Hello,

We make roller blinds and their fittings. Customers keep asking us to motorise blinds that already hang in their homes. We'd like you to design a smart blind chain motor: a small unit, fixed beside the window, that pulls the blind's own bead chain. It should obey a phone over home Wi-Fi, up, stop and down controls on the unit, and a radio remote with the same three commands. We plan 50,000 sets a year.

The chains have 4.5 mm beads at 6 or 12 mm pitch. Our heaviest blind weighs 10 kg and can ask for 117 N of chain pull through its clutch. Our tallest drops 3.5 m, with about a metre of chain to a metre of cloth, and should rise in one run of 2 minutes, even in a window recess at 40 °C. With a light blind the chain should move at 50 mm/s or more. The blind must stay put when the power is off.

On the wall the unit may take 200 x 50 mm and stand out 45 mm, at any setting, without plug and chain. The remote may be 130 x 45 x 13 mm. The whole set, without the adapter, should weigh under 300 g.

Power comes from our 12 V adapter, with a 5.5 x 2.1 mm plug, centre positive. The unit may draw 14.4 W. IP20 is enough.

People fit it themselves, left or right of the window. They must be able to lay in the chain by hand, take up at least 12 mm of slack once the unit is on the wall, and take it down again without tools.

We mould plastics, run a toolroom and have our own assembly line. Regular suppliers do castings, sheet metal, springs, turned and pressed metal parts, electronics and packaging.

Regards,
Product management, blinds and fittings

# The design

**What the chain asks for**

1. **Chain wheel of twelve pockets.** Twelve 6 mm pitches give a pitch radius of 11.5 mm. Chain at 12 mm pitch uses every second pocket. The torque is 117 N x 11.5 mm = 1.35 N m. I let the controller's current limit set the blocked case at 1.85 N m, or 161 N of chain pull.

**Holding 10 kg with the power off**

2. **A worm, and a brake to hold the blind.** A train of spur gears alone would return 1.35 N m / 232 x 0.87 x 0.83 = 4.2 mN m to the motor, enough to turn a small unpowered one, so it would need a brake. A single-start worm with a 5° lead angle should hold by its friction at rest, but too narrowly to do without one. It stays because it turns the lengthwise motor's drive to the gears' crosswise axes and gives 35 to 1 in one stage, but it wastes half the motor's power.

3. **Motor and ratio.** The ratio is 35 x 30/12 x 45/17 = 232. A brushed 370-size motor gives 17 mN m at 2 A, so the wheel gets 17 mN m x 232 x 0.50 (worm) x 0.87 (spur meshes) x 0.83 (pins and bushes) = 1.42 N m.

4. **The worm has its own ball bearings.** Each takes the thrust one way. The motor shaft's two flats slide in a slot in the worm, so the motor's shaft only supplies torque.

**Getting a long drive into a narrow body**

5. **Motor lengthwise.** Worm and motor in line measure 61 mm. Across the body, even the full 50 mm less two 1.8 mm walls leaves only 46 mm. Lengthwise, the body needs 160 x 41 x 32 mm. The chain wheel sits in the round end, with the gears behind and beyond it, then the motor, then the main board at the flat end. On the wall the round end points up, toward the blind.

6. **Two idlers** carry the drive to the output gear from the compound gear, 32 mm further along the body, without changing the ratio. The lower idler's tip circle would overlap the output gear's by 1 mm, so it runs 1.4 mm behind it.

7. **Steel spur gears, module 0.6.** The output gear's teeth carry 1.35 N m / 13.5 mm = 100 N. Bending stress is 100 / (4.6 x 0.6 x 0.40) = 91 MPa. Acetal yields at about 65 MPa, so moulded gears of this size lose.

8. **Output shaft in two bronze bushes.** The wheel's middle lies 8.3 mm in front of the front bush's, and the bushes' contact lengths are 12.1 mm apart, middle to middle. The front bush takes 117 x 20.4 / 12.1 = 197 N from the chain and at most 63 N from the gear. That is 260 N on 8 x 3.4 mm between the bush's chamfers, or 9.6 MPa.

9. **Gearbox housing in PA6-GF30.** Its two halves hold roughly 12 cm³. In zinc with the same walls they would weigh about 64 g more and take the set past 300 g.

**Laying the chain in by hand**

10. **The wheel comes off.** The user lays the chain round it and pushes both onto the 8 mm D-shaft. Three crush ribs hold the wheel lightly and the cover keeps it on. The flat sees 3 x 1350 / (3.69² x 8.3) = 36 MPa at the rated torque, hence glass-filled nylon.

11. **A sliding cover.** It comes off toward the round end once its two tongues are sprung. Both strands leave through windows that clear the beads by at least 0.6 mm. A wall at radius 15 keeps the beads in their pockets, and a blade on the cover lifts slack beads out of the groove.

**Taking up slack on the wall**

12. **Ratchet rails.** Slotted screw holes would hold the blocked pull by friction alone: 161 N / 0.3 = 540 N of clamping on plastic that creeps. Instead the body slides on a screwed bracket. Six notches at 3 mm pitch give 15 mm of adjustment. A sprung latch slips as the chain is drawn taut, then holds square. Its tab is pressed to release the body.

**Electronics and remote**

13. **Main board behind the buttons.** It carries the power socket and a switch for left or right chain, and is to carry the Wi-Fi controller, radio receiver and motor bridge. A small board on the motor's terminals is to read a magnet on the rear shaft with Hall sensors, to count travel. These chips aren't in the model yet. One six-wire harness joins the boards, and no wire crosses a moving joint. A 70 °C cut-out on the motor works whatever the controller does.

14. **Coin cell in the remote.** An AAA cell is 10.5 mm thick, and 13 mm less two 1.6 mm walls leaves 9.8 mm. A CR2032 allows 115 x 37 x 11 mm.

**Making 50,000 sets**

- Shells, cover, buttons, remote case and keys: moulded ABS. The rear shell's hooks are formed through windows beneath them, which saves side slides.
- Bracket: moulded PC-ABS, for its bending latch. Light pipe: moulded clear PC.
- Chain wheel and gearbox halves: moulded PA6-GF30. The wheel's front and rear paddles alternate, so its mould opens straight.
- Spur gears: pressed and sintered steel, soaked in oil. All but the output gear are hardened; that one stays soft so that the shaft's knurl bites.
- Worm and output shaft: turned, milled, hardened and ground. Worm wheel: turned and hobbed phosphor bronze.
- Motor pads: die-cut rubber. Boards: FR4.
- Bought: motor, magnet, cut-out, bearings, bushes, pins, shims, screws, switches, connectors, aerial and cell.

**Assembly and service**

1. Press the front bush into the gearbox lid. Fit the worm with its bearings, then the shim.
2. Solder the sensor board with its cut-out to the motor, glue on the magnet and screw the motor to the lid.
3. Press in the pins, add gears and grease, close with the base and run the gearmotor in under load.
4. Lay the front shell on its face. Add light pipe, buttons, main board, gearmotor and harness.
5. Close the rear shell with four screws. Push on the wheel and slide on the cover.
6. Build the remote into its front and close the back with three screws.

The user changes chain and wheel without tools. Changing the remote's cell takes a screwdriver.

**Against the brief**

- Chains: met; 4.5 mm beads at either pitch.
- 10 kg, 117 N: to be tested; 1.42 against 1.35 N m on paper leaves a margin of only 5%.
- Light-blind speed: met; 50 rpm without load x 72 mm = 60 mm/s. A 2 kg blind asks for about 3 of the motor's 70 mN m of stall torque, which leaves about 57 mm/s.
- 3.5 m in 2 minutes at full weight: missed when new. The adapter's power limits the wheel to an estimated 16 rpm, or 19 mm/s, which takes 3 minutes. Run in, I estimate 30 rpm, less 3.5 rpm for the brake named below (1 W x 0.5 in the gears / 1.35 N m), which would take 1.8 minutes. So every gearmotor is run in under load before it leaves the line; whether it gets that fast and how long that takes have to be tested, and it adds to the cost of each set.
- 40 °C: missed when new. The motor loses 6 W; over 120 s in 50 g of steel that is about 31 K, which reaches the cut-out's 70 °C, so a 3-minute run at full weight would trip it on the way. Once run in, the motor would need about 1.4 A instead of 1.9 A and lose some 4 W; with the brake's 1 W, 1.8 minutes would add about 24 K and end at 64 °C; to be tested.
- Holding without power: missed on paper. Sliding friction of 0.08 on 20° flanks gives a friction angle of 4.9° against the 5.0° lead. Friction at rest is higher, but vibration could make the blind creep, the more so once the worm has run in. The motor's shaft must get a spring-applied brake that opens only under power and holds at least 1.35 N m / 232 = 5.8 mN m, with no help from friction; it has to fit into the length and its share of the 48 g still free, and may take 1 W at most to stay open, which at full weight the motor goes without. The model that follows doesn't have this brake, and cannot be released until it does.
- Size on the wall: met as drawn, without the brake; 181.5 mm long at the last notch with the tab, 41 mm wide, 38.9 mm deep over the buttons.
- Remote size: met; 115 x 37 x 11 mm.
- Under 300 g: not shown yet. The pieces drawn add up to about 252 g, over my 220 g budget; the brake and the boards' missing parts must share the other 48 g, and have to be weighed in.
- 12 V, 14.4 W: to be tested; the controller chops the motor's supply so that the adapter gives 1.2 A at most.
- Plug: the socket is the 5.5 x 2.1 mm size; the board's layout, still to be drawn, must take plus from its centre pin.
- IP20: met; the widest opening to the electrics is the 10.5 mm plug hole, and the limit is 12.5 mm.
- Slack: met, 15 mm. At the last notch the hooks nearest the round end meet only the rails' ramped tips, but the chain presses that end toward the wall.
- Left or right, fitting the chain by hand, removal without tools: met.
- Wi-Fi, buttons and remote: the three buttons and three remote keys are drawn; the controller, receiver and remote's transmitter must still be chosen and laid out on their boards; radio range to be tested.

design.py (build123d, millimetres) builds the pieces and their assembly, and ends with product, the parts list, where each made piece names the folder of its shop programs. Its other words: bodies: what moves as one, the first standing still; joins: how the copies of a body hold; joints: a tree, each at 0 in the pose drawn; after: joints that move first; holds_by: the pair that keeps a setting, or hand, or load; flexible: thin and springy; stops: copies that meet at the end of a range; couples: gears, screws, belts and cables; followers: pushed along until they touch; cables: drawn only; order: each copy with the way it comes from, and how far; show: about six seconds of the product at work; stands: false if it is held, hung or bolted down; mounted: what a wall, door or bench holds; comes_out: pulls right out; beside: lies by the product; limbs: a latch, tab or flap that bends as part of its piece; yearly: how many are made in a year; spec: the ratings, loads, sizes and flows of such a product; drives: what moves each axis; tools: tool points with their payload. Part 1 of 3:

FILE: design.py
"""Smart blind chain motor with its wall bracket and radio remote.

The drive stands on its round end: x to the right, y from the front face toward the wall, z up to the flat end.
Names that end in _Y are depths behind the front face. On the wall it hangs the other way up.
"""
from functools import cache
from math import acos, cos, pi, radians, sin, tan

from build123d import *


# Housing
LENGTH, WIDTH, DEPTH = 160, 41, 32
WALL, DRAFT, FINE_DRAFT = 1.8, 1, 0.6
PLAY, LEAD_IN = 0.2, 0.3
CORNER_R, STEP_R, SHUT_DRAFT = 0.9, 0.6, 3.5  # inside corners of full and of thin walls; edges at which the mould's halves shut on each other
SEAM_Y = 30  # where the front and rear shells meet
EDGE_R, END_CHAMFER = 3, 1
AXIS_Z = WIDTH / 2
CHANNEL_W, CHANNEL_Y, CHANNEL_BANK = 16.2, 1.2, 42
PANEL_Y = CHANNEL_Y + WALL
BUTTON_ZS = (140, 125, 110)
LAMP_Z, LAMP_HOLE, LAMP_CHAMFER = 152.5, 1.2, 0.2
STEP_Z, SHOULDER_Y, RIM_Y, STEP_CHAMFER, RIM_R = 44.5, 7.8, 15.8, 0.8, 1
SHELF_Y, DECK_Y, DECK_T, DECK_WALL = 4.8, 11.4, 1.6, 1.2  # under the cover
RIB_T, RIB_ZS = 1.1, (20.2, 28.6)
KEEPER_R, KEEPER_T, KEEPER_MOUTH = 15, 1.2, (0.8, 4)  # a wall round the chain's wrap, too near for a bead to pass a rib; its ends flare
GUIDE_X, GUIDE_Y, GUIDE_RAMP = 10, WALL + 0.05, (34, 42)  # two ribs carry the cover as it slides

# Wheel cover
COVER_Z, CROWN_Z, CROWN_X, COVER_GAP = 53.3, 59.2, 17.3, 0.3
SKIRT_T, SKIRT_Y, SKIRT_TOP_Z = 1.6, 14.6, 41.8
SLIT_ZS, SLIT_W, SLIT_Y = (27.4, 18.3), 1.1, 2
GROOVE_Z, GROOVE_PITCH, GROOVE_W, MARK_DEPTH = 57.2, 1.9, 0.6, 0.5
GROOVES = ((0, 4.3), (0, 8.3), (0, 13.2), (4.6, 16.2), (4.6, 16.2), (4.6, 16.2), (3.1, 16.2), (0, 16.2))
ARROW = ((1.4, 48.6), (1.4, 46.9), (3.1, 46.9), (0, 44.7))
CHAIN_WINDOW = (8.2, 14.4)  # two, in the round end: both strands leave the wheel straight and touch nothing
TONGUE_X, TONGUE_Z, TONGUE_Y, TONGUE_T = (14.4, 16.7), (48, 70), 1.9, 1.8
BARB_Z, BARB_H, BARB_RAMP, BARB_TOP = 67.8, 0.85, 0.6, 0.7
LUG_W, LUG_Z = 4, 4.2
STRIPPER_R, STRIPPER_T = 9.6, 0.9  # a blade in the wheel's groove lifts slack beads out

# Buttons and lamp
BUTTON_D, BUTTON_PROUD, BUTTON_TOP, BUTTON_WALL = 9.6, 0.2, 1.6, 1.1
TRIANGLE, BAR, BAR_PITCH = (3.7, 3.2), (3.1, 0.7), 1.7
FLANGE_W, FLANGE_T, STEM_D, BUTTON_PLAY = 11.4, 1, 2.4, 0.3  # the play keeps a high switch from being held down
PIPE_D, PIPE_COLLAR_D, PIPE_SEAT_Y, PIPE_END_Y = 2.4, 4, 5.6, 6.8

# Screws for plastics, 2.2 mm
SCREW_D, SCREW_HEAD, PILOT_D, CLEAR_D, BOSS_D, WELL_D = 2.2, 4.2, 1.75, 2.4, 4.8, 4.6
SHORT_SCREW, LONG_SCREW = 6.5, 9.5
POST_X, BOARD_SCREW_Z, SHELL_SCREW_Z = 14.2, 110, 138
WAIST_AT, WAIST_SEAT_Y, WAIST_PILOT, EAR_T = (15.2, 30.4), 30, 7.6, 1
GEARBOX_SCREWS, GEARBOX_BOSS_Y, GEARBOX_SEAT_Y = ((13.7, 49.4), (-13.7, 63.5)), 25.4, 27
LIP_H, LIP_T, WELL_WALL, WELL_FLOOR = 1.5, 1.1, 1, 1.5

# Wall bracket and its rails
WALL_Y, BRACKET_Z = 38.7, (36, 158)
BRACKET_W, RAIL_W, RAIL_T, RAIL_ROOT_R, BRACKET_RIB = 25.2, 30, 1.6, 0.5, 1.4
HOOK_ZS, HOOK_L, HOOK_X, HOOK_Y, HOOK_T = (56, 88, 120, 150), 10, (13, 15.2, 17), DEPTH + RAIL_T + 2 * PLAY, 1.6
NOSE_X, NOSE_L, RAIL_RAMP, HOOK_MOUTH = 10, 6, 0.6, 0.8  # lead-ins: the drive finds the bracket from 3 mm aside or 1.5 mm off
WALL_SCREW_ZS, WALL_SCREW = (48, 147.5), (3.5, 25)  # the chain tilts the flat end off the wall, so one screw stands beside the last hooks
BRIDGE_Y, BRIDGE_L, LATCH_WINDOW = 36.4, 11, 7.6  # the pressed latch lands on the bridge only once its pawl is clear of the ratchet
LATCH_ROOT_Z, LATCH_FOOT, LATCH_Y, LATCH_T = 110, 6, 30.3, 2.8
PAWL_Z, RATCHET_PITCH, RATCHET_COUNT, RATCHET_H, PAWL_W = 140, 3, 6, 1.4, 13
TAB_R, TAB_Z, TAB_EDGE = 7, 159.5, 0.5
TAB_RIBS, TAB_RIB_W, TAB_RIB_H = ((161.2, 10.6), (163, 8.6), (164.8, 4.8)), 0.8, 0.5

# Gear train: 35 x 30/12 x 45/17 = 232 to 1, through two idlers
MODULE, PRESSURE_ANGLE, BACKLASH = 0.6, 20, 0.08
OUTPUT_TEETH, IDLER_TEETH = 45, 24
COMPOUND_SMALL, COMPOUND_LARGE, PINION_TEETH, PINION_SHIFT = 17, 30, 12, 0.35
UPPER_WAY, LOWER_WAY, COMPOUND_WAY, PINION_WAY = 68.5, 178, 81, 31.5  # from each axis to the next, degrees from +x
OUTPUT_Y, UPPER_Y, LOWER_Y = (17.5, 22.1), (17.3, 27.5), (23.5, 27.5)  # the lower idler passes 1.4 behind the output gear
OUTPUT_DISH, IDLER_DISH = (12.4, 21.7, 1.1), (6.2, 11.4, 0.5)
COMPOUND_Y, PINION_Y = (20, 23.1, 27.5), (13, 23.2)
PIN_D, PIN_L, SHORT_PIN_L, PINION_PIN_D, PINION_PIN_L = 3, 16, 12, 2, 20  # pressed into the lid and steadied by the base; all end at the seam
PIN_PLAY, PIN_HOLE, PIN_BOSS_D, END_PLAY = 0.1, 0.99, 5, 0.2  # a pin's hole in the lid is 1% under its size
SHORT_PIN_BOSS_D = 8  # the short pin's seat lies over the far bearing and is shallow, so its wall is thick
DOWEL_FIT, DOWEL_SLOT, PIN_ROOM = 0.02, 0.4, 0.12  # in the base: the short pin's hole and the upper pin's slot locate it, the other two holes have room
SHAFT_D, REAR_D, SHAFT_FIT, SHAFT_FLAT, SEAT_D, SEAT_TIGHT, COLLAR_D = 8, 6, 0.03, 5.5, 8.6, 0.09, 10  # D-shaft 8 x 5.5
SHAFT_Y, COLLAR_END_Y = (2.5, 28.9), 24.3
FRONT_BUSH, REAR_BUSH, BUSH_YS, BUSH_WALL = (SHAFT_D, 12, 4), (REAR_D, 10, 4), (12.9, 25.1), 1.5  # bore, outside, length
FRONT_SHIM, REAR_SHIM = (SHAFT_D + 0.1, 14, 0.5), (REAR_D + 0.1, 12, 0.5)

# Worm stage: a steel worm in two ball bearings drives a bronze wheel with 28 N; the motor's shaft only turns it
WORM_MODULE, WORM_PITCH_D, WORM_L, WORM_BACKLASH = 0.5, 5.7, 7.2, 0.05
WORM_LEAD = pi * WORM_MODULE
WORM_ANGLE = 5  # lead angle: at rest the worm locks itself, so there is no brake
WORM_WHEEL_TEETH, WORM_WHEEL_W, WORM_WHEEL_BORE, WHEEL_STOP = 35, 3.6, 7.8, (9.6, 12)
FAR_BEARING, NEAR_BEARING, BEARING_TIGHT = (2, 6, 2.5), (4, 8, 3), 0.005  # MR62ZZ and MR84ZZ on m5 seats: each takes the thrust one way
WORM_SHIM, WORM_PLAY, BOSS_PLAY = (6.5, 7.9, 0.5), 0.4, 0.15  # the shim lies between the near bearing and the motor's boss
WORM_REACH, WORM_NECKS, WORM_COLLAR = 8.3, (3.2, 4.2), (5, 1)  # from the free end to the wheel's axis; diameters; diameter and length
TANG_T, TANG_L, DRIVE_SLOT = 1.2, 3, (1.4, 2.8, 3)  # the motor shaft's two flats slide in a slot in the worm: width, length, depth

# Gearbox
BOX_R, BOX_HALF, BOX_WALL = 16, 17.1, 1.2
LID_Y, LID_T, BASE_Y, BASE_FLOOR_Y = DECK_Y + DECK_T, 2.2, 27.4, 28
HUMP_Y, HUMP_T, HUMP_ROOM, TUNNEL_D = 8.2, 1.8, 0.5, 10.6  # over the worm wheel and the worm
MOTOR_WALL_T, MOTOR_EAR_D, DRIVER_W = 2.4, 7.4, 5

# Motor, 370 size with a rear shaft
MOTOR_D, MOTOR_L, MOTOR_CAP, MOTOR_BOSS_D, MOTOR_NOSE, MOTOR_TAIL = 24.4, 30.8, 2, 8, 2, 2.5
MOTOR_SHAFT_D, MOTOR_SHAFT = 2, (-5.3, 39.8)
MOTOR_PITCH, MOTOR_TURN, MOTOR_SCREW = 17, 45, (3, 6, 5.7, 1.65)  # two M3 holes, for 4 mm of screw; thread, length, head and its height
MOTOR_Y, MOTOR_Z, TERMINAL_X, TERMINAL_L = 14.8, 72.2, 8.5, 5
MAGNET, MAGNET_GAP = (6, 3), 1.6
PAD, PAD_SQUEEZE = (12, 16, 1), 0.2
CUT_OUT, CUT_OUT_Z, CUT_OUT_LEGS = (2.4, 5.4, 13.5), 12, 3  # it lies along the can, in heat-conducting paste

# Chain wheel for 4.5 mm beads at 6 or 12 mm pitch
CHAIN_R, BEAD_D, WHEEL_D, WHEEL_Y = 11.5, 4.5, 28, (2.1, 11.1)
PADDLES, PADDLE_T, PADDLE_ANGLE, CORD_GAP = 6, 2.1, 28, 1.4
PADDLE_RIB, RIB_TIP = (1.2, 2.5), (0.6, 0.9, 0.5)  # a wedge: thickness at its edge and root; the same at its tip, and its height there
HUB_WALL, WHEEL_RING_D, SPOKE_T = 2.1, 14.8, 1.6
WHEEL_PLAY, CRUSH_RIB = 0.05, (0.8, 0.06)  # it slips on by hand over three crush ribs: their diameter and height

# Boards and what stands on them
TACT, KEY_SWITCH, CLICK = (6, 3.5, 4.3, 3.5, 4.5), (5.2, 0.8, 1.5, 2, 3.7), 0.25  # side, body, height, button, legs apart
BOARD_Y, BOARD_T, BOARD_W, BOARD_Z = PANEL_Y + FLANGE_T + TACT[2], 1.6, 35, (106.2, 157.2)
JACK_X, JACK_FRONT, JACK_AXIS, JACK_HOLE = -11.5, 13.7, 6.5, 10.5  # barrel plug 5.5 x 2.1
JACK_SLOTS = ((0, 0, 0), (0, -6, 0), (4.7, -3, 90))
SELECTOR_AT, SELECTOR_MID, SELECTOR_TRAVEL, SELECTOR_LEVER = (10.5, 153.3), 2.2, 2, 4
SELECTOR_SLOT, SELECTOR_DISH = (6, 3), (13, 8)  # the lever ends level with the flat end, in a dish for the fingertip
SELECTOR_HOLES = ((-2, 0.9), (0, 0.9), (2, 0.9), (-4.1, 1.5), (4.1, 1.5))
SOCKET, SOCKET_PITCH, SOCKET_OFFSET, SOCKET_HOLE, SOCKET_TAIL = (17.4, 5.75, 7), 2.5, -0.525, 0.95, 3.4  # JST XH, six poles
PLUG_TOP, PLUG_TIGHT = 9.8, 0.04
SOCKET_AT, SENSOR_SOCKET_Y = (4.6, 146.5), 8
SENSOR_X, SENSOR_Y = (-11.5, 15.5), (-4, 11.8)  # from the motor's axis: the sensor board lies wholly behind the main board
SENSOR_T, SENSOR_HOLE, TERMINAL_SLOT, LEAD_HOLE = 1.6, 3, (0.8, 2.6), 0.8
AERIAL_AT, AERIAL, AERIAL_RISE, WIRE_D = (11.5, 113.6), (4.4, 20), 12.5, 0.5

# Remote
REMOTE_L, REMOTE_W, REMOTE_EDGE = 115, 37, 0.6
REMOTE_T, REMOTE_WALL = 11, 1.6
REMOTE_AT, REMOTE_TURN = (68.2, 22, 0), 18
REMOTE_KEYS, KEY_GAP = ((96.5, 28), (73.2, 12), (57.5, 12)), 0.3  # height and diameter: stop, open, close
DISH_D, DISH_Y, HANG_D = 14, 4.5, 4
KEY_RIM, KEY_FLANGE_T, KEY_PLAY, KEY_PEG_D = 1.2, 1, 0.2, 1.4
KEY_PEG_BITE = 2 * KEY_GAP  # the peg stands deeper in the flange than the key can move aside
REMOTE_SEAM_Y = REMOTE_T - REMOTE_WALL
REMOTE_BOARD_Y = REMOTE_WALL + KEY_FLANGE_T + KEY_PLAY + KEY_SWITCH[2]
REMOTE_BOARD_T, REMOTE_BOARD_W, REMOTE_BOARD_Z = 1, 31, (26, 109)
REMOTE_SCREWS, REMOTE_BOSS_Y, REMOTE_SEAT_Y = ((-11.5, 78), (11.5, 78), (0, 32)), 7.4, 8.9
REMOTE_PROPS, PROP_D = ((0, 96.5), (0, 73.2), (-5, 60.5), (5, 60.5), (-11.5, 32), (11.5, 32)), 2.6  # behind the board; two keep the cell in
CELL_D, CELL_T, CELL_Z = 20, 3.2, 50  # CR2032


def onward(start, teeth, way):
    """The axis of a gear that meshes with the one at start; teeth is the sum of both."""
    return start[0] + MODULE * teeth / 2 * cos(radians(way)), start[1] + MODULE * teeth / 2 * sin(radians(way))


def meshed(turn, teeth, other, way):
    """How far the other gear is turned so that its teeth lie in the gaps of this one."""
    return (way + 180 + 180 / other + (way - turn) * teeth / other) % (360 / other)


OUTPUT_AT = (0, AXIS_Z)
UPPER_AT = onward(OUTPUT_AT, OUTPUT_TEETH + IDLER_TEETH, UPPER_WAY)
LOWER_AT = onward(UPPER_AT, 2 * IDLER_TEETH, LOWER_WAY)
COMPOUND_AT = onward(LOWER_AT, IDLER_TEETH + COMPOUND_SMALL, COMPOUND_WAY)
PINION_AT = onward(COMPOUND_AT, COMPOUND_LARGE + PINION_TEETH, PINION_WAY)
UPPER_TURN = meshed(0, OUTPUT_TEETH, IDLER_TEETH, UPPER_WAY)
LOWER_TURN = meshed(UPPER_TURN, IDLER_TEETH, IDLER_TEETH, LOWER_WAY)
COMPOUND_TURN = meshed(LOWER_TURN, IDLER_TEETH, COMPOUND_SMALL, COMPOUND_WAY)
PINION_TURN = meshed(COMPOUND_TURN, COMPOUND_LARGE, PINION_TEETH, PINION_WAY)
WORM_WHEEL_R = WORM_MODULE * WORM_WHEEL_TEETH / 2
WORM_X = PINION_AT[0] - WORM_WHEEL_R - WORM_PITCH_D / 2
WORM_Z = PINION_AT[1] - WORM_REACH
WORM_END = round(MOTOR_Z - MOTOR_NOSE - WORM_SHIM[2] - WORM_PLAY - WORM_Z, 1)
WORM_TURN = -360 * WORM_REACH / WORM_LEAD % 360
MOTOR_HOLES = [(way * MOTOR_PITCH / 2 * cos(radians(MOTOR_TURN)), way * MOTOR_PITCH / 2 * sin(radians(MOTOR_TURN))) for way in (-1, 1)]
CUT_OUT_X = MOTOR_D / 2 + CUT_OUT[0] / 2
BOX_TOP_Z = MOTOR_Z - MOTOR_WALL_T
PAD_AT = (WORM_X, MOTOR_Z + 13)
SENSOR_Z = MOTOR_Z + MOTOR_L + MOTOR_TAIL
PIN_BORE, PINION_BORE = PIN_D + PIN_PLAY, PINION_PIN_D + PIN_PLAY
WALL_SEATS = list(zip((DEPTH + PLAY, BRIDGE_Y), WALL_SCREW_ZS))
BOARD_MID = sum(BOARD_Z) / 2
POLES = [(k - 2.5) * SOCKET_PITCH for k in range(6)]
ON_FLOOR, FROM_FOOT = (Align.CENTER, Align.CENTER, Align.MIN), (Align.CENTER, Align.MIN)


def level(y):
    """The plane at depth y, seen from the front: a sketch's x and y are x and z, and it extrudes toward the front."""
    return Plane.XZ.offset(-y)


def from_front(y, *spots):
    return [Location(Plane((x, y, z), (1, 0, 0), (0, -1, 0))) for x, z in spots]


def from_back(y, *spots):
    return [Location(Plane((x, y, z), (-1, 0, 0), (0, 1, 0))) for x, z in spots]


def pair(x, z):
    return (-x, z), (x, z)


def lean(height, draft=DRAFT):
    return height * tan(radians(draft))


def span(x0, x1, y0, y1, mode=Mode.ADD):
    """A rectangle between two values of each of the sketch's coordinates."""
    with Locations(((x0 + x1) / 2, (y0 + y1) / 2)):
        Rectangle(abs(x1 - x0), abs(y1 - y0), mode=mode)


def shape(*corners, mode=Mode.ADD):
    """A polygon in the sketch's coordinates, either way round."""
    area = sum(a[0] * b[1] - a[1] * b[0] for a, b in zip(corners, corners[1:] + corners[:1]))
    Polygon(*(corners if area > 0 else corners[::-1]), align=None, mode=mode)


def bore(d, depth, lead=LEAD_IN):
    """A hole with a lead-in at each current location."""
    CounterSinkHole(d / 2, d / 2 + lead, depth, 90)


def extrude_drafted(amount, angle=DRAFT, mode=Mode.ADD, corner=0):
    """Extrudes the last sketch along y and drafts its sides, so that it narrows away from the sketch; corner rounds all edges but the sketch's own."""
    solids, first = [], -1 if amount > 0 else 0
    for solid in extrude(amount=amount, mode=Mode.PRIVATE).solids():
        start = solid.faces().sort_by(Axis.Y)[first]
        sides = [face for face in solid.faces() if abs(face.normal_at().Y) < 0.5]
        solid = solid.draft(sides, Plane(start.center(), z_dir=(0, -amount, 0)), angle)
        solids.append(solid.fillet(corner, solid.edges() - solid.faces().sort_by(Axis.Y)[first].edges()) if corner else solid)
    add(solids, mode=mode)


# Housing

def outline(inset):
    with BuildSketch() as plan:
        with Locations(OUTPUT_AT):
            Circle(WIDTH / 2 - inset)
            Rectangle(WIDTH - 2 * inset, LENGTH - AXIS_Z - inset, align=FROM_FOOT)
    return plan.sketch


@cache
def cover_zone(grow, depth):
    """What the cover takes of the front: all below the arched seam."""
    rise = CROWN_Z - COVER_Z
    radius = (CROWN_X**2 + rise**2) / (2 * rise)
    with BuildPart() as zone:
        with BuildSketch(level(0)):
            with Locations((0, CROWN_Z - radius)):
                Circle(radius + grow)
            span(-WIDTH, WIDTH, -5, COVER_Z + grow)
        extrude_drafted(-depth)
    return zone.part


@cache
def skin(inset, floor):
    """The drafted body from the front to the seam, with its rounded front edges."""
    with BuildPart() as body:
        with BuildSketch(level(SEAM_Y)):
            add(outline(inset))
        extrude_drafted(SEAM_Y - floor)
        front = body.faces().sort_by(Axis.Y)[0]
        fillet(front.edges().sort_by(Axis.Z)[:-1], EDGE_R - inset)
    return body.part


def chain_keeper():
    """The wall round the chain's wrap, and the two ribs that brace it and carry the cover"""
    (flare, mouth), outer = KEEPER_MOUTH, KEEPER_R + KEEPER_T
    with BuildPart() as keeper:
        with BuildSketch(level(DECK_Y)):
            for side in (-1, 1):
                span(side * (GUIDE_X - KEEPER_T / 2), side * (GUIDE_X + KEEPER_T / 2), AXIS_Z, CROWN_Z)
            with Locations(OUTPUT_AT):
                Circle(KEEPER_R + KEEPER_T / 2, mode=Mode.SUBTRACT)
        extrude_drafted(DECK_Y - GUIDE_Y, FINE_DRAFT)
        with BuildSketch(Plane.YZ):
            shape((0, 0), (SHELF_Y, 0), (SHELF_Y, GUIDE_RAMP[0]), (GUIDE_Y, GUIDE_RAMP[1]), (0, GUIDE_RAMP[1]))
        extrude(amount=WIDTH, both=True, mode=Mode.SUBTRACT)
        with BuildSketch(level(DECK_Y)):
            with Locations(OUTPUT_AT):
                Circle(outer)
                Circle(KEEPER_R, mode=Mode.SUBTRACT)
            span(-WIDTH, WIDTH, 0, AXIS_Z, mode=Mode.SUBTRACT)
            for side in (-1, 1):
                shape(*[(side * x, z) for x, z in ((KEEPER_R, AXIS_Z), (outer, AXIS_Z), (outer + flare, AXIS_Z - mouth), (KEEPER_R + flare, AXIS_Z - mouth))])
        extrude_drafted(DECK_Y - SHELF_Y, FINE_DRAFT)
    return keeper.part


@cache
def shell_form(share):
    """The front shell's outside (share 0) or its room (share 1), stepped down to the deck."""
    wall, inset = share * WALL, SKIRT_T + PLAY + share * DECK_WALL
    shoulder, rim, foot = SHOULDER_Y + wall, RIM_Y + wall, SHOULDER_Y + wall + 2 * STEP_CHAMFER
    with BuildPart() as form:
        add(skin(wall, wall))
        if not share:
            end = form.faces().sort_by(Axis.Z)[-1]
            chamfer(end.edges().sort_by(Axis.Y)[:-1], END_CHAMFER)
        add(cover_zone(COVER_GAP / 2 + wall, shoulder), mode=Mode.SUBTRACT)
        with BuildSketch(Plane.YZ) as step:
            shape((0, -5), (rim, -5), (rim, STEP_Z + wall + lean(RIM_Y - rim)), (0, STEP_Z + wall + lean(RIM_Y)))
            fillet(step.vertices().sort_by_distance((rim, STEP_Z, 0))[0], RIM_R)
        extrude(amount=WIDTH, both=True, mode=Mode.SUBTRACT)
        if share:
            fillet(form.edges().sort_by_distance((0, rim, 0))[0], STEP_R)
        else:  # leads the cover's skirt onto the shoulder
            chamfer(form.edges().filter_by(Axis.X).sort_by_distance((0, shoulder, STEP_Z))[0], STEP_CHAMFER)
        with BuildSketch(level(rim)):  # the deck, inside the cover's skirt
            add(outline(inset + lean(SEAM_Y - rim)))
            span(-WIDTH, WIDTH, -5, COVER_Z, mode=Mode.INTERSECT)
        extrude_drafted(rim - DECK_Y - share * DECK_T, corner=share * STEP_R)
        with BuildSketch(level(foot)):  # the shelf under the cover's grip
            half = WIDTH / 2 - inset - lean(SEAM_Y - foot)
            span(-half, half, STEP_Z + wall + lean(RIM_Y - foot), CROWN_Z + 2 * WALL)
        extrude_drafted(foot - SHELF_Y - wall, corner=share * STEP_R)
        if not share:
            add(chain_keeper())
        with BuildSketch(level(wall)):  # the channel, open at the flat end
            width = CHANNEL_W + 2 * wall * tan(radians(45 - CHANNEL_BANK / 2))
            with Locations((0, BUTTON_ZS[-1])):
                Circle(width / 2)
                Rectangle(width, LENGTH / 2, align=FROM_FOOT)
        extrude_drafted(-CHANNEL_Y, CHANNEL_BANK, Mode.SUBTRACT)
        if share:
            fillet(form.faces().sort_by(Axis.Z)[-1].edges().sort_by(Axis.Y)[:-1], CORNER_R)
    return form.part


def cover_slots():
    """The slots for the cover's two tongues and its lug"""
    with BuildPart() as slots:
        with BuildSketch(level(SHELF_Y + WALL + PLAY)):
            for side in (-1, 1):
                span(side * (TONGUE_X[0] - PLAY), side * (TONGUE_X[1] + PLAY), COVER_Z, CROWN_Z)
        extrude_drafted(SHELF_Y + PLAY, FINE_DRAFT)
        add(cover_zone(COVER_GAP / 2, SHOULDER_Y), mode=Mode.SUBTRACT)
        with BuildSketch(level(RIM_Y + WALL + PLAY)):
            add(outline(SKIRT_T + PLAY + lean(SEAM_Y - RIM_Y - WALL - PLAY)))
            span(-LUG_W / 2 - 2 * PLAY, LUG_W / 2 + 2 * PLAY, 0, LUG_Z, mode=Mode.INTERSECT)
        extrude_drafted(RIM_Y + WALL + PLAY - LID_Y)
    return slots.part


def end_openings():
    """The openings in the flat end, for the plug's grip and the chain-side switch"""
    with BuildPart() as openings:
        for z, size in ((LENGTH - WALL, SELECTOR_SLOT), (LENGTH, SELECTOR_DISH)):
            with BuildSketch(Plane.XY.offset(z)):
                with Locations((SELECTOR_AT[0], BOARD_Y + BOARD_T + SELECTOR_MID)):
                    RectangleRounded(*size, size[1] / 3)
        dish = loft()
        extrude(dish.faces().sort_by(Axis.Z)[0], WALL)
        extrude(dish.faces().sort_by(Axis.Z)[-1], WALL)
        with BuildSketch(Plane.XY.offset(LENGTH - 2 * WALL)):
            with Locations((JACK_X, BOARD_Y + BOARD_T + JACK_AXIS)):
                Circle(JACK_HOLE / 2)
        extrude(amount=3 * WALL)
    return openings.part


def barb(grow):
    """The detent on a tongue's tip, seen from the side; grown, it is the hollow that it drops into."""
    top = TONGUE_Y - BARB_H - grow
    return (TONGUE_Y, BARB_Z - BARB_RAMP - grow / 4), (top, BARB_Z), (top, BARB_Z + BARB_TOP + 4 * grow), (TONGUE_Y, TONGUE_Z[1] + 4 * grow)


@cache
def make_front_shell():
    posts = [*pair(POST_X, BOARD_SCREW_Z), *pair(POST_X, SHELL_SCREW_Z)]
    with BuildPart() as shell:
        add(shell_form(0))
        add(shell_form(1), mode=Mode.SUBTRACT)
        add(cover_slots(), mode=Mode.SUBTRACT)
        fillet(shell.edges().sort_by_distance((0, WALL, CROWN_Z + WALL))[0], CORNER_R)  # inside the arch
        add(end_openings(), mode=Mode.SUBTRACT)
        for x in (TONGUE_X[0], -TONGUE_X[1]):
            with BuildSketch(Plane.YZ.offset(x - PLAY)):
                shape(*barb(0.1))
            extrude(amount=TONGUE_X[1] - TONGUE_X[0] + 2 * PLAY, mode=Mode.SUBTRACT)

        with BuildSketch(level(WALL)):  # posts and ledges under the main board
            with Locations(*posts):
                Circle(BOSS_D / 2 + 0.1)
            with Locations(*pair(POST_X - 3, LENGTH - WALL - 1.2)):
                Rectangle(RIB_T, 3.4)
        extrude_drafted(WALL - BOARD_Y, FINE_DRAFT)
        with Locations(*from_back(BOARD_Y, *posts)):
            bore(PILOT_D, BOARD_Y - 1.3)
        with BuildSketch(level(PANEL_Y - 1)):  # two ribs keep the buttons from turning
            with Locations(*pair(FLANGE_W / 2 + PLAY + RIB_T / 2, BUTTON_ZS[1] + 1)):
                Rectangle(RIB_T, BUTTON_ZS[0] - BUTTON_ZS[2] + 7)
        extrude_drafted(-2.8, FINE_DRAFT)
        with BuildSketch(level(PANEL_Y)):  # the light pipe's seat
            with Locations((0, LAMP_Z)):
                Circle(BOSS_D / 2)
        extrude_drafted(PANEL_Y - PIPE_SEAT_Y)
        with Locations(*from_back(PIPE_SEAT_Y, (0, LAMP_Z))):
            bore(PIPE_D - 0.04, PIPE_SEAT_Y - PANEL_Y)
        with BuildSketch(level(PANEL_Y)):
            with Locations((0, LAMP_Z)):
                Circle(LAMP_HOLE / 2)
            with Locations(*[(0, z) for z in BUTTON_ZS]):
                Circle(BUTTON_D / 2 + PLAY + 0.05)
        extrude_drafted(PANEL_Y, mode=Mode.SUBTRACT)
        with Locations(*from_front(CHANNEL_Y, (0, LAMP_Z))):
            bore(LAMP_HOLE - 2 * lean(WALL), LAMP_CHAMFER, LAMP_CHAMFER)

        with BuildPart(mode=Mode.PRIVATE) as waist:  # screw bosses in the gearbox's waist, and the ribs that flank it
            with BuildSketch(level(LID_Y)):
                with Locations(*pair(*WAIST_AT)):
                    Circle(BOSS_D / 2 + 0.1)
                for side in (-1, 1):
                    for z in RIB_ZS:
                        span(side * (BOX_R + 0.05), side * (WIDTH / 2 - 1), z - RIB_T / 2 - 0.1, z + RIB_T / 2 + 0.1)
            extrude_drafted(LID_Y - BASE_Y, FINE_DRAFT)
            with BuildSketch(level(RIM_Y + 1)):  # in front of the rim they end in the deck's wall
                for side in (-1, 1):
                    span(side * (BOX_HALF + 0.9), side * WIDTH, 0, STEP_Z)
            extrude(amount=RIM_Y, mode=Mode.SUBTRACT)
        add(waist.part)
        with Locations(*from_back(BASE_Y, *pair(*WAIST_AT))):
            bore(PILOT_D, WAIST_PILOT)
        with BuildSketch(level(DECK_Y)):  # the bosses are cored from the deck
            with Locations(*pair(*WAIST_AT)):
                Circle(CLEAR_D / 2)
        extrude_drafted(DECK_Y + DECK_T - BASE_Y + WAIST_PILOT, mode=Mode.SUBTRACT)
        with Locations(*from_back(LID_Y, OUTPUT_AT)):  # centres the gearbox, and takes the chain's pull
            bore(FRONT_BUSH[1] + 2 * BUSH_WALL + PLAY, DECK_T)
    return shell.part


def hook_windows():
    """The windows under the rail hooks, through which the mould forms them"""
    with BuildPart() as windows:
        with BuildSketch(level(SEAM_Y)):
            for side in (-1, 1):
                for z in HOOK_ZS:
                    span(side * (HOOK_X[0] - 0.3), side * (HOOK_X[1] + 0.1), z - HOOK_L / 2 - 0.3, z + HOOK_L / 2 + 0.3)
        extrude_drafted(SEAM_Y - HOOK_Y)
        with BuildSketch(Plane.YZ.offset(HOOK_X[0] - 0.2), Plane.YZ.offset(-HOOK_X[1])):  # each hook's mouth is bevelled
            with Locations(*[(HOOK_Y, z + HOOK_L / 2) for z in HOOK_ZS]):
                shape((0, 0.1), (HOOK_MOUTH, 0.1), (0, -2 * HOOK_MOUTH))
        extrude(amount=HOOK_X[1] - HOOK_X[0] + 0.2)
    return windows.part


@cache
def make_rear_shell():
    wells, board_back = pair(POST_X, SHELL_SCREW_Z), BOARD_Y + BOARD_T
    pad_y, groove_half, groove_foot = MOTOR_Y + MOTOR_D / 2 + PAD[2] - PAD_SQUEEZE, TAB_R + 0.5, LATCH_ROOT_Z - LATCH_FOOT - 0.5
    with BuildPart() as shell:
        with BuildSketch(level(SEAM_Y)):
            add(outline(0))
        extrude_drafted(SEAM_Y - DEPTH)
        chamfer(shell.edges().filter_by(Axis.Y, tolerance=3).group_by(Axis.Z)[-1], END_CHAMFER)
        fillet(shell.faces().sort_by(Axis.Y)[-1].edges(), 0.7)
        with BuildSketch(level(SEAM_Y)) as lip:  # locating lip
            add(outline(WALL + 0.1))
            fillet(lip.vertices().group_by(Axis.Y)[-1], CORNER_R)
            add(outline(WALL + 0.1 + LIP_T), mode=Mode.SUBTRACT)
        extrude_drafted(LIP_H, 2)

        with BuildSketch(level(SEAM_Y)):  # screw wells; the deep ones clamp the main board
            with Locations(*wells):
                Circle(WELL_D / 2 + WELL_WALL + lean(SEAM_Y - board_back, FINE_DRAFT))
        extrude_drafted(SEAM_Y - board_back, FINE_DRAFT)
        with BuildSketch(level(board_back + WELL_FLOOR)):
            with Locations(*wells):
                Circle(WELL_D / 2)
        extrude_drafted(board_back + WELL_FLOOR - DEPTH, -FINE_DRAFT, Mode.SUBTRACT)
        with BuildSketch(level(SEAM_Y)):
            with Locations(*pair(*WAIST_AT)):
                Circle(WELL_D / 2 + WELL_WALL)
        extrude_drafted(SEAM_Y - BASE_Y - EAR_T)
        with BuildSketch(level(WAIST_SEAT_Y)):
            with Locations(*pair(*WAIST_AT)):
                Circle(WELL_D / 2)
        extrude_drafted(WAIST_SEAT_Y - DEPTH, -DRAFT, Mode.SUBTRACT)
        with Locations(*from_back(board_back + WELL_FLOOR, *wells), *from_back(WAIST_SEAT_Y, *pair(*WAIST_AT))):
            bore(CLEAR_D, 2, 0.1)

        with BuildSketch(level(SEAM_Y)):  # seat of the motor's rear pad, cored from behind
            with Locations(PAD_AT):
                RectangleRounded(PAD[0] + 2, PAD[1] + 2, 2)
        extrude_drafted(SEAM_Y - pad_y)
        with BuildSketch(level(DEPTH)):
            with Locations(PAD_AT):
                RectangleRounded(PAD[0] + 2 - 2 * WALL, PAD[1] + 2 - 2 * WALL, 0.6)
        extrude_drafted(DEPTH - pad_y - WALL, mode=Mode.SUBTRACT)

        with BuildSketch(level(SEAM_Y)):  # the groove that the latch lies in, with its ratchet
            span(-groove_half - WALL, groove_half + WALL, groove_foot - WALL, LENGTH - WALL - 0.1)
        extrude_drafted(RATCHET_H + 1.2)
        with BuildSketch(level(SEAM_Y)):
            span(-groove_half, groove_half, groove_foot, LENGTH + 1)
        extrude_drafted(SEAM_Y - DEPTH, -DRAFT, Mode.SUBTRACT)
        with BuildSketch(Plane.YZ):
            with Locations(*[(SEAM_Y, PAWL_Z + 0.05 + k * RATCHET_PITCH) for k in range(RATCHET_COUNT)]):
                shape((0, 0), (-RATCHET_H, 0), (-RATCHET_H, -0.6), (0, -2))
        extrude(amount=PAWL_W / 2 + 2 * PLAY, both=True, mode=Mode.SUBTRACT)

        with BuildSketch(level(DEPTH)):  # rail hooks, and the ledge that the bracket's end stops on
            for side in (-1, 1):
                for z in HOOK_ZS:
                    inner, outer, low, high = side * HOOK_X[0], side * HOOK_X[2], z - HOOK_L / 2, z + HOOK_L / 2
                    shape((inner, low), (outer, low), (outer, high), (inner + side * HOOK_MOUTH, high), (inner, high - 2 * HOOK_MOUTH))
            span(-NOSE_X, NOSE_X, BRACKET_Z[0] - WALL, BRACKET_Z[0])
        extrude_drafted(DEPTH - HOOK_Y - HOOK_T)
        add(hook_windows(), mode=Mode.SUBTRACT)
    return shell.part


def chain_windows():
    """The chain leaves the cover through these; their inner edges lean, as the mould shuts there"""
    (inner, outer), middle, floor = CHAIN_WINDOW, sum(WHEEL_Y) / 2, SLIT_Y + 1
    corners = ((inner + lean(middle - floor, SHUT_DRAFT), floor), (outer, floor), (outer + lean(SKIRT_Y - floor), SKIRT_Y), (inner - lean(SKIRT_Y - middle, SHUT_DRAFT), SKIRT_Y))
    with BuildPart() as windows:
        with BuildSketch(Plane.XY.offset(AXIS_Z / 2)):
            for side in (-1, 1):
                shape(*[(side * x, y) for x, y in corners])
        extrude(amount=-LENGTH)
    return windows.part


@cache
def make_wheel_cover():
    slits = [(z - SLIT_W / 2, z + SLIT_W / 2) for z in sorted(SLIT_ZS)]
    flare = lean(SKIRT_Y - SLIT_Y)
    with BuildPart() as cover:
        add(skin(0, 0))
        add(skin(SKIRT_T, WALL), mode=Mode.SUBTRACT)
        add(cover_zone(-COVER_GAP / 2, SKIRT_Y + 1), mode=Mode.INTERSECT)
        with BuildSketch(Plane.YZ) as side:  # the skirt from the side: three blocks and a short grip
            shape((-1, -1), (SKIRT_Y, -1),
                  *[p for low, high in slits for p in ((SKIRT_Y, low - flare), (SLIT_Y, low), (SLIT_Y, high), (SKIRT_Y, high + flare))],
                  (SKIRT_Y, SKIRT_TOP_Z - flare), (SLIT_Y, SKIRT_TOP_Z), (SLIT_Y, STEP_Z), (SHOULDER_Y - PLAY, STEP_Z + 0.4),
                  (SHOULDER_Y - PLAY, CROWN_Z + 1), (-1, CROWN_Z + 1))
            corners = side.vertices().filter_by_position(Axis.Y, 0, CROWN_Z)
            fillet(corners.filter_by_position(Axis.X, SLIT_Y + 1, SKIRT_Y), 1.2)
            fillet(side.vertices().filter_by_position(Axis.X, 0, SLIT_Y + 0.1).sort_by(Axis.Y)[-1], 2.2)
        extrude(amount=WIDTH, both=True, mode=Mode.INTERSECT)
        add(chain_windows(), mode=Mode.SUBTRACT)

        with BuildSketch(level(0)):  # grip grooves and arrow
            for row, (inner, outer) in enumerate(GROOVES):
                z = GROOVE_Z - row * GROOVE_PITCH
                with Locations(*(pair((inner + outer) / 2, z) if inner else [(0, z)])):
                    SlotOverall(outer - inner if inner else 2 * outer, GROOVE_W)
            shape(*ARROW, *[(-x, z) for x, z in ARROW[-2::-1]])
        extrude(amount=-MARK_DEPTH, mode=Mode.SUBTRACT)

        for x in (TONGUE_X[0], -TONGUE_X[1]):  # sprung tongues with their detents
            with BuildSketch(Plane.YZ.offset(x)):
                span(TONGUE_Y, TONGUE_Y + TONGUE_T, *TONGUE_Z)
                shape(*barb(0))
            extrude(amount=TONGUE_X[1] - TONGUE_X[0])
            with BuildSketch(level(WALL)):
                span(x, x + TONGUE_X[1] - TONGUE_X[0], TONGUE_Z[0], CROWN_Z)
            add(extrude(amount=WALL - TONGUE_Y, mode=Mode.PRIVATE) & cover_zone(-COVER_GAP / 2, SKIRT_Y + 1))
        with BuildSketch(Plane.YZ):  # the lug goes under the deck's tip
            shape((LID_Y + PLAY, 1.2), (SKIRT_Y, 1.2), (SKIRT_Y, LUG_Z), (LID_Y + PLAY + 0.4, LUG_Z), (LID_Y + PLAY, LUG_Z - 0.6))
        extrude(amount=LUG_W / 2, both=True)
        with BuildPart(mode=Mode.PRIVATE) as stripper:  # between the two strands
            with BuildSketch(Plane.YZ):
                middle, tip, root = sum(WHEEL_Y) / 2, STRIPPER_T / 2, STRIPPER_T / 2 + lean(AXIS_Z - SKIRT_T, FINE_DRAFT)
                shape((middle - root, 0), (middle + root, 0), (middle + tip, AXIS_Z - SKIRT_T), (middle - tip, AXIS_Z - SKIRT_T))
            extrude(amount=CHAIN_WINDOW[0] - LEAD_IN, both=True)
            with BuildSketch(level(0)):
                with Locations(OUTPUT_AT):
                    Circle(WIDTH / 2 - SKIRT_T / 2)
                    Circle(STRIPPER_R, mode=Mode.SUBTRACT)
            extrude(amount=-SKIRT_Y, mode=Mode.INTERSECT)
        add(stripper.part)
    return cover.part


def button_cap(symbol):
    with BuildPart() as cap:
        with BuildSketch(level(PANEL_Y + FLANGE_T)):
            RectangleRounded(FLANGE_W, FLANGE_W, 2)
        extrude_drafted(FLANGE_T)
        with BuildSketch(level(PANEL_Y)):
            Circle(BUTTON_D / 2)
        extrude_drafted(PANEL_Y + BUTTON_PROUD)
        fillet(cap.faces().sort_by(Axis.Y)[0].edges(), 0.5)
        with BuildSketch(level(PANEL_Y + FLANGE_T)):  # cored round the stem that presses the switch
            Circle(BUTTON_D / 2 - BUTTON_WALL)
            Circle(STEM_D / 2, mode=Mode.SUBTRACT)
        extrude_drafted(PANEL_Y + FLANGE_T + BUTTON_PROUD - BUTTON_TOP, mode=Mode.SUBTRACT)
        with BuildSketch(level(PANEL_Y + FLANGE_T)):
            Circle(STEM_D)
        extrude(amount=BUTTON_PLAY, mode=Mode.SUBTRACT)
        with BuildSketch(level(-BUTTON_PROUD)):
            add(symbol)
        extrude(amount=-MARK_DEPTH, mode=Mode.SUBTRACT)
    return cap.part


@cache
def make_arrow_button():
    base, height = TRIANGLE
    with BuildSketch() as symbol:
        shape((-base / 2, -height / 3), (base / 2, -height / 3), (0, 2 * height / 3))
    return button_cap(symbol.sketch)


def make_stop_button():
    with BuildSketch() as symbol:
        with GridLocations(0, BAR_PITCH, 1, 2):
            Rectangle(*BAR)
    return button_cap(symbol.sketch)


def make_light_pipe():
    with BuildPart() as pipe:
        with BuildSketch(level(PIPE_END_Y)):
            Circle(PIPE_COLLAR_D / 2)
        extrude_drafted(PIPE_END_Y - PIPE_SEAT_Y)
        with BuildSketch(level(PIPE_SEAT_Y)):
            Circle(PIPE_D / 2)
        extrude(amount=PIPE_SEAT_Y - PANEL_Y - 0.1)
        chamfer(pipe.faces().sort_by(Axis.Y)[0].edges(), LEAD_IN)
    return pipe.part


def bracket_nose(half, inset, top):
    """An outline of the given half width, which tapers toward the end that enters the hooks."""
    foot, tip = BRACKET_Z[0] + inset, NOSE_X - inset / 2
    shoulder = foot + NOSE_L * (half - tip) / (RAIL_W / 2 - NOSE_X)
    with BuildSketch() as plan:
        shape((tip, foot), (half, shoulder), (half, top), (-half, top), (-half, shoulder), (-tip, foot))
    return plan.sketch


def bracket_pockets():
    """The pockets between the bracket's ribs"""
    half, fork = BRACKET_W / 2 - BRACKET_RIB, TAB_R + 1 + BRACKET_RIB
    low, high = LATCH_ROOT_Z - LATCH_FOOT + BRACKET_RIB / 2, BRACKET_Z[1] - BRACKET_RIB / 2
    with BuildPart() as pockets:
        with BuildSketch(level(DEPTH + PLAY)):
            add(bracket_nose(half, BRACKET_RIB, LATCH_ROOT_Z - LATCH_FOOT))
            for x in (-TAB_R / 2, TAB_R / 2):
                span(x - BRACKET_RIB / 2, x + BRACKET_RIB / 2, 0, LENGTH, mode=Mode.SUBTRACT)
            with Locations((0, WALL_SCREW_ZS[0])):
                Circle(WALL_SCREW[0] + BRACKET_RIB, mode=Mode.SUBTRACT)
            with Locations((0, (low + high) / 2)), GridLocations(half + fork, (high - low) / 4, 2, 4):
                Rectangle(half - fork, (high - low) / 4 - BRACKET_RIB)
        extrude_drafted(DEPTH + PLAY + WALL - WALL_Y, corner=BRACKET_RIB / 2)
        with BuildSketch(level(WALL_Y)):  # the latch's foot is cored from the wall side
            span(-TAB_R, TAB_R, LATCH_ROOT_Z - LATCH_FOOT + BRACKET_RIB, LATCH_ROOT_Z - WALL)
        extrude_drafted(WALL_Y - LATCH_Y - LATCH_T, corner=CORNER_R)
    return pockets.part


@cache
def make_wall_bracket():
    front, (foot, top) = DEPTH + PLAY, BRACKET_Z
    with BuildPart() as bracket:
        with BuildSketch(level(front)):
            add(bracket_nose(BRACKET_W / 2, 0, top))
            span(-TAB_R - 1, TAB_R + 1, LATCH_ROOT_Z, top, mode=Mode.SUBTRACT)
        extrude_drafted(front - WALL_Y)
        with BuildPart(mode=Mode.PRIVATE) as rails:  # pointed and ramped where they enter the hooks
            with BuildSketch(level(front)):
                add(bracket_nose(RAIL_W / 2, 0, top - 1))
                span(1 - BRACKET_W / 2, BRACKET_W / 2 - 1, 0, top, mode=Mode.SUBTRACT)
            extrude(amount=-RAIL_T)
            with BuildSketch(Plane.YZ):
                back = front + RAIL_T
                shape((back - RAIL_RAMP, foot), (back - RAIL_RAMP, foot + NOSE_L - 1), (back, foot + 2 * NOSE_L), (back, foot))
            extrude(amount=RAIL_W, both=True, mode=Mode.SUBTRACT)
        add(rails.part)
        with BuildSketch(Plane.XY.offset(foot + 2 * NOSE_L)):  # from the ramp on, each rail has a round root that clears the hooks
            flank = BRACKET_W / 2 - lean(RAIL_T + RAIL_ROOT_R)
            for side in (-1, 1):
                span(side * (flank - PLAY), side * (flank + RAIL_ROOT_R), back, back + RAIL_ROOT_R)
            with Locations(*pair(flank + RAIL_ROOT_R, back + RAIL_ROOT_R)):
                Circle(RAIL_ROOT_R, mode=Mode.SUBTRACT)
        extrude(amount=top - 1 - foot - 2 * NOSE_L)
        add(bracket_pockets(), mode=Mode.SUBTRACT)
        with BuildSketch(level(BRIDGE_Y)):  # a bridge behind the latch takes the upper screw
            with Locations((0, WALL_SCREW_ZS[1])):
                Rectangle(2 * TAB_R + 3, BRIDGE_L)
        extrude_drafted(BRIDGE_Y - WALL_Y)
        for y, z in WALL_SEATS:
            with Locations(*from_front(y, (0, z))):
                CounterSinkHole(WALL_SCREW[0] / 2 + PLAY, WALL_SCREW[0] + 0.1, WALL_Y - y, 90)
        with BuildSketch(level(LATCH_Y)):  # the latch: a leaf with a window for that screw, which ends in the release tab
            span(-TAB_R, TAB_R, LATCH_ROOT_Z - LATCH_FOOT, TAB_Z)
            with Locations((0, TAB_Z)):
                Circle(TAB_R)
            with Locations((0, WALL_SCREW_ZS[1])):
                RectangleRounded(LATCH_WINDOW, BRIDGE_L + 2 * PLAY + 1, 0.6, mode=Mode.SUBTRACT)
        extrude(amount=-LATCH_T)
        fillet(bracket.faces().sort_by(Axis.Y)[0].outer_wire().edges().sort_by(Axis.Z)[1:], TAB_EDGE)
        with BuildSketch(Plane.YZ):  # from the bridge on it tapers, so that the mould's slide can leave
            leaf, start, tip = LATCH_Y + LATCH_T, WALL_SCREW_ZS[1] - BRIDGE_L / 2, TAB_Z + TAB_R + 1
            shape((leaf, start), (leaf, tip), (leaf - lean(tip - start, FINE_DRAFT), tip))
        extrude(amount=TAB_R + PLAY, both=True, mode=Mode.SUBTRACT)
        root = bracket.edges().filter_by(Axis.X).sort_by_distance((0, LATCH_Y + LATCH_T, LATCH_ROOT_Z))[0]
        fillet(root, 1)
        with BuildSketch(level(LATCH_Y)):
            for z, length in TAB_RIBS:
                with Locations((0, z)):
                    SlotOverall(length, TAB_RIB_W)
        extrude_drafted(TAB_RIB_H, 10)
        with BuildSketch(Plane.YZ):  # the pawl slips as the chain is drawn taut, and holds square against its pull
            tip = SEAM_Y - RATCHET_H + 0.1
            shape((LATCH_Y, PAWL_Z), (tip, PAWL_Z), (tip, PAWL_Z - 0.6), (LATCH_Y, PAWL_Z - 2.1))
        extrude(amount=PAWL_W / 2, both=True)
    return bracket.part


# Gearbox

def box_outline(inset, top, waist=True):
    with BuildSketch() as plan:
        with Locations(OUTPUT_AT):
            Circle(BOX_R - inset)
        span(inset - BOX_R, BOX_R - inset, AXIS_Z, WAIST_AT[1])
        span(inset - BOX_HALF, BOX_HALF - inset, WAIST_AT[1], top)
        for side in (-1, 1) if waist else ():
            with Locations((side * (WAIST_AT[0] + 3), WAIST_AT[1])):
                SlotCenterToCenter(6, BOSS_D + 0.3 + 2 * inset, mode=Mode.SUBTRACT)
    return plan.sketch


def hump_outline(grow, top):
    """Round the worm wheel, and on to the motor wall."""
    wheel = WORM_WHEEL_R + WORM_MODULE + HUMP_ROOM + grow
    with BuildSketch() as plan:
        with Locations(PINION_AT):
            Circle(wheel)
        span(PINION_AT[0] - wheel, PINION_AT[0] + wheel, PINION_AT[1], top)
        span(-WIDTH, WIDTH, top, LENGTH, mode=Mode.SUBTRACT)
    return plan.sketch


def worm_bores():
    """In line, from one core: the seat of the motor's boss and the near bearing, the worm's tunnel and the far bearing's seat; and the motor's screw holes"""
    near, far, tunnel = NEAR_BEARING[1] / 2 + 0.005, FAR_BEARING[1] / 2 + 0.005, WORM_PITCH_D / 2 + WORM_MODULE + LEAD_IN
    boss = (MOTOR_BOSS_D + BOSS_PLAY) / 2
    far_z, thread_z, near_z, end = FAR_BEARING[2], WORM_REACH - WORM_L / 2 - 2 * PLAY, WORM_END - NEAR_BEARING[2] - WORM_PLAY, MOTOR_Z - WORM_Z
    with BuildPart() as bores:
        with BuildSketch(Plane.XZ):
            shape((0, -0.5), (far - 0.5, -0.5), (far - 0.5, 0), (far, 0), (far, far_z), (far + LEAD_IN, thread_z), (tunnel, thread_z), (tunnel + 0.1, near_z),
                  (near, near_z), (near, end - MOTOR_NOSE - LEAD_IN), (boss, end - MOTOR_NOSE), (boss, end - LEAD_IN), (boss + LEAD_IN, end), (0, end))
        revolve(axis=Axis.Z)
        with Locations(*[(x, y, BOX_TOP_Z - 0.3 - WORM_Z) for x, y in MOTOR_HOLES]):
            Cylinder(MOTOR_SCREW[0] / 2 + PLAY, MOTOR_WALL_T + 0.3, align=ON_FLOOR)
    return Pos(WORM_X, MOTOR_Y, WORM_Z) * bores.part

def driver_gap(grow):
    """A gap in the lid's round end, in line with the inner motor screw; a tab of the base shuts it"""
    x, y = MOTOR_HOLES[1]
    with BuildPart() as gap:
        with BuildSketch(level(BASE_Y)):
            depth = BASE_Y - MOTOR_Y - y + DRIVER_W / 2 + grow
            half = DRIVER_W / 2 + grow + lean(depth, SHUT_DRAFT)
            span(WORM_X + x - half, WORM_X + x + half, -LENGTH, AXIS_Z - BOX_R + 3 * BOX_WALL)
        extrude_drafted(depth, SHUT_DRAFT)
    return gap.part


def well_notches():
    """The notches in the lid's rim that take the base's screw wells"""
    with BuildPart() as notches:
        with BuildSketch(level(GEARBOX_BOSS_Y)):
            for x, z in GEARBOX_SCREWS:
                with Locations((x * 1.1, z)):
                    RectangleRounded(10, WELL_D + 2 * WELL_WALL + 2 * PLAY, 1)
        extrude_drafted(GEARBOX_BOSS_Y - BASE_Y, -SHUT_DRAFT)
    return notches.part


@cache
def make_gearbox_base():
    gear_pins, pin_y = (UPPER_AT, LOWER_AT, COMPOUND_AT), LOWER_Y[1] + END_PLAY
    with BuildPart() as base:
        with BuildSketch(level(BASE_Y)):
            add(box_outline(0, MOTOR_Z, waist=False))
        extrude(amount=BASE_Y - SEAM_Y)
        with BuildSketch(level(BASE_Y)):
            add(box_outline(BOX_WALL, BOX_TOP_Z))
        extrude(amount=BASE_Y - BASE_FLOOR_Y, mode=Mode.SUBTRACT)
        with BuildSketch(level(BASE_Y)):  # two ears are clamped between the shells
            with Locations(*pair(*WAIST_AT)):
                Circle(BOSS_D / 2 + 0.5)
        extrude(amount=-EAR_T)
        with BuildSketch(level(BASE_Y + EAR_T)):
            with Locations(*pair(*WAIST_AT)):
                Circle(WELL_D / 2 + WELL_WALL + PLAY)
        extrude(amount=BASE_Y + EAR_T - SEAM_Y, mode=Mode.SUBTRACT)
        with BuildPart(mode=Mode.PRIVATE) as tab:
            with BuildSketch(level(BASE_Y)):
                with Locations(OUTPUT_AT):
                    Circle(BOX_R)
                    Circle(BOX_R - BOX_WALL, mode=Mode.SUBTRACT)
            extrude_drafted(BASE_Y - LID_Y, FINE_DRAFT)
            add(driver_gap(-0.1), mode=Mode.INTERSECT)
        add(tab.part)
        for spots, d, y in ((gear_pins, PIN_BOSS_D, pin_y), ([PINION_AT], PIN_BOSS_D, PINION_Y[1] + END_PLAY),
                            ([OUTPUT_AT], REAR_BUSH[1] + 2 * BUSH_WALL, BUSH_YS[1]), (GEARBOX_SCREWS, WELL_D + 2 * WELL_WALL, GEARBOX_BOSS_Y)):
            with BuildSketch(level(BASE_FLOOR_Y)):
                with Locations(*spots):
                    Circle(d / 2)
            extrude_drafted(BASE_FLOOR_Y - y)
        for at, d, y in ((COMPOUND_AT, PIN_D + DOWEL_FIT, pin_y), (LOWER_AT, PIN_D + PIN_ROOM, pin_y), (PINION_AT, PINION_PIN_D + PIN_ROOM, PINION_Y[1] + END_PLAY)):
            with Locations(*from_front(y, at)):
                bore(d, SEAM_Y - y)
        with BuildSketch(level(pin_y)):  # the slot points at the short pin, so that the idler's load bears on its flanks
            with Locations(UPPER_AT):
                SlotCenterToCenter(DOWEL_SLOT, PIN_D + DOWEL_FIT, Vector(1, 0).get_angle(Vector(COMPOUND_AT) - Vector(UPPER_AT)))
        extrude(amount=pin_y - SEAM_Y, mode=Mode.SUBTRACT)
        chamfer(base.edges(Select.LAST).group_by(Axis.Y)[0], LEAD_IN)
        with Locations(*from_front(BUSH_YS[1], OUTPUT_AT)):
            bore(REAR_BUSH[1] - 0.06, REAR_BUSH[2])
        with BuildSketch(level(GEARBOX_SEAT_Y)):
            with Locations(*GEARBOX_SCREWS):
                Circle(WELL_D / 2)
        extrude_drafted(GEARBOX_SEAT_Y - SEAM_Y, -DRAFT, Mode.SUBTRACT)
        with Locations(*from_back(GEARBOX_SEAT_Y, *GEARBOX_SCREWS), *from_back(BASE_Y + EAR_T, *pair(*WAIST_AT))):
            bore(CLEAR_D, 2, 0.1)
    return base.part


@cache
def lid_form(share):
    """The gearbox lid's outside (share 0) or its room (share 1). The motor's seat has no draft."""
    top, floor, corner = BOX_TOP_Z if share else MOTOR_Z + 3, LID_Y + share * LID_T, STEP_R + (1 - share) * BOX_WALL
    with BuildPart() as form:
        with BuildSketch(level(BASE_Y)):
            add(box_outline(share * BOX_WALL, top))
        extrude_drafted(BASE_Y - floor, FINE_DRAFT, corner=share * corner)
        if not share:  # outside, the waist and the motor's seat keep their edges
            fillet([edge for edge in form.faces().sort_by(Axis.Y)[0].edges() if abs(edge.center().Z - WAIST_AT[1]) > BOSS_D and edge.center().Z < MOTOR_Z], corner)
        with BuildSketch(level(floor + corner)):
            add(hump_outline((1 - share) * BOX_WALL + lean(corner, FINE_DRAFT), top - lean(BASE_Y - floor - corner, FINE_DRAFT)))
        extrude_drafted(floor + corner - HUMP_Y - share * HUMP_T, FINE_DRAFT, corner=corner)
        if not share:
            with BuildSketch(Plane.XY.offset(MOTOR_Z)):  # the tunnel round the worm
                with Locations((WORM_X, MOTOR_Y)):
                    Circle(TUNNEL_D / 2)
            extrude(amount=WORM_Z - 0.5 - BOX_WALL - MOTOR_Z)
            with BuildSketch(Plane.XY.offset(MOTOR_Z)):  # the ear for the outer motor screw
                with Locations((WORM_X + MOTOR_HOLES[0][0], MOTOR_Y + MOTOR_HOLES[0][1])):
                    Circle(MOTOR_EAR_D / 2)
                    shape((-MOTOR_EAR_D / 2, 0), (MOTOR_EAR_D / 2, 0), (MOTOR_PITCH / 2, MOTOR_EAR_D), (-MOTOR_EAR_D / 2 - 0.5, MOTOR_EAR_D))
            extrude(amount=-MOTOR_WALL_T)
            split(bisect_by=Plane.XY.offset(MOTOR_Z), keep=Keep.BOTTOM)
    return form.part
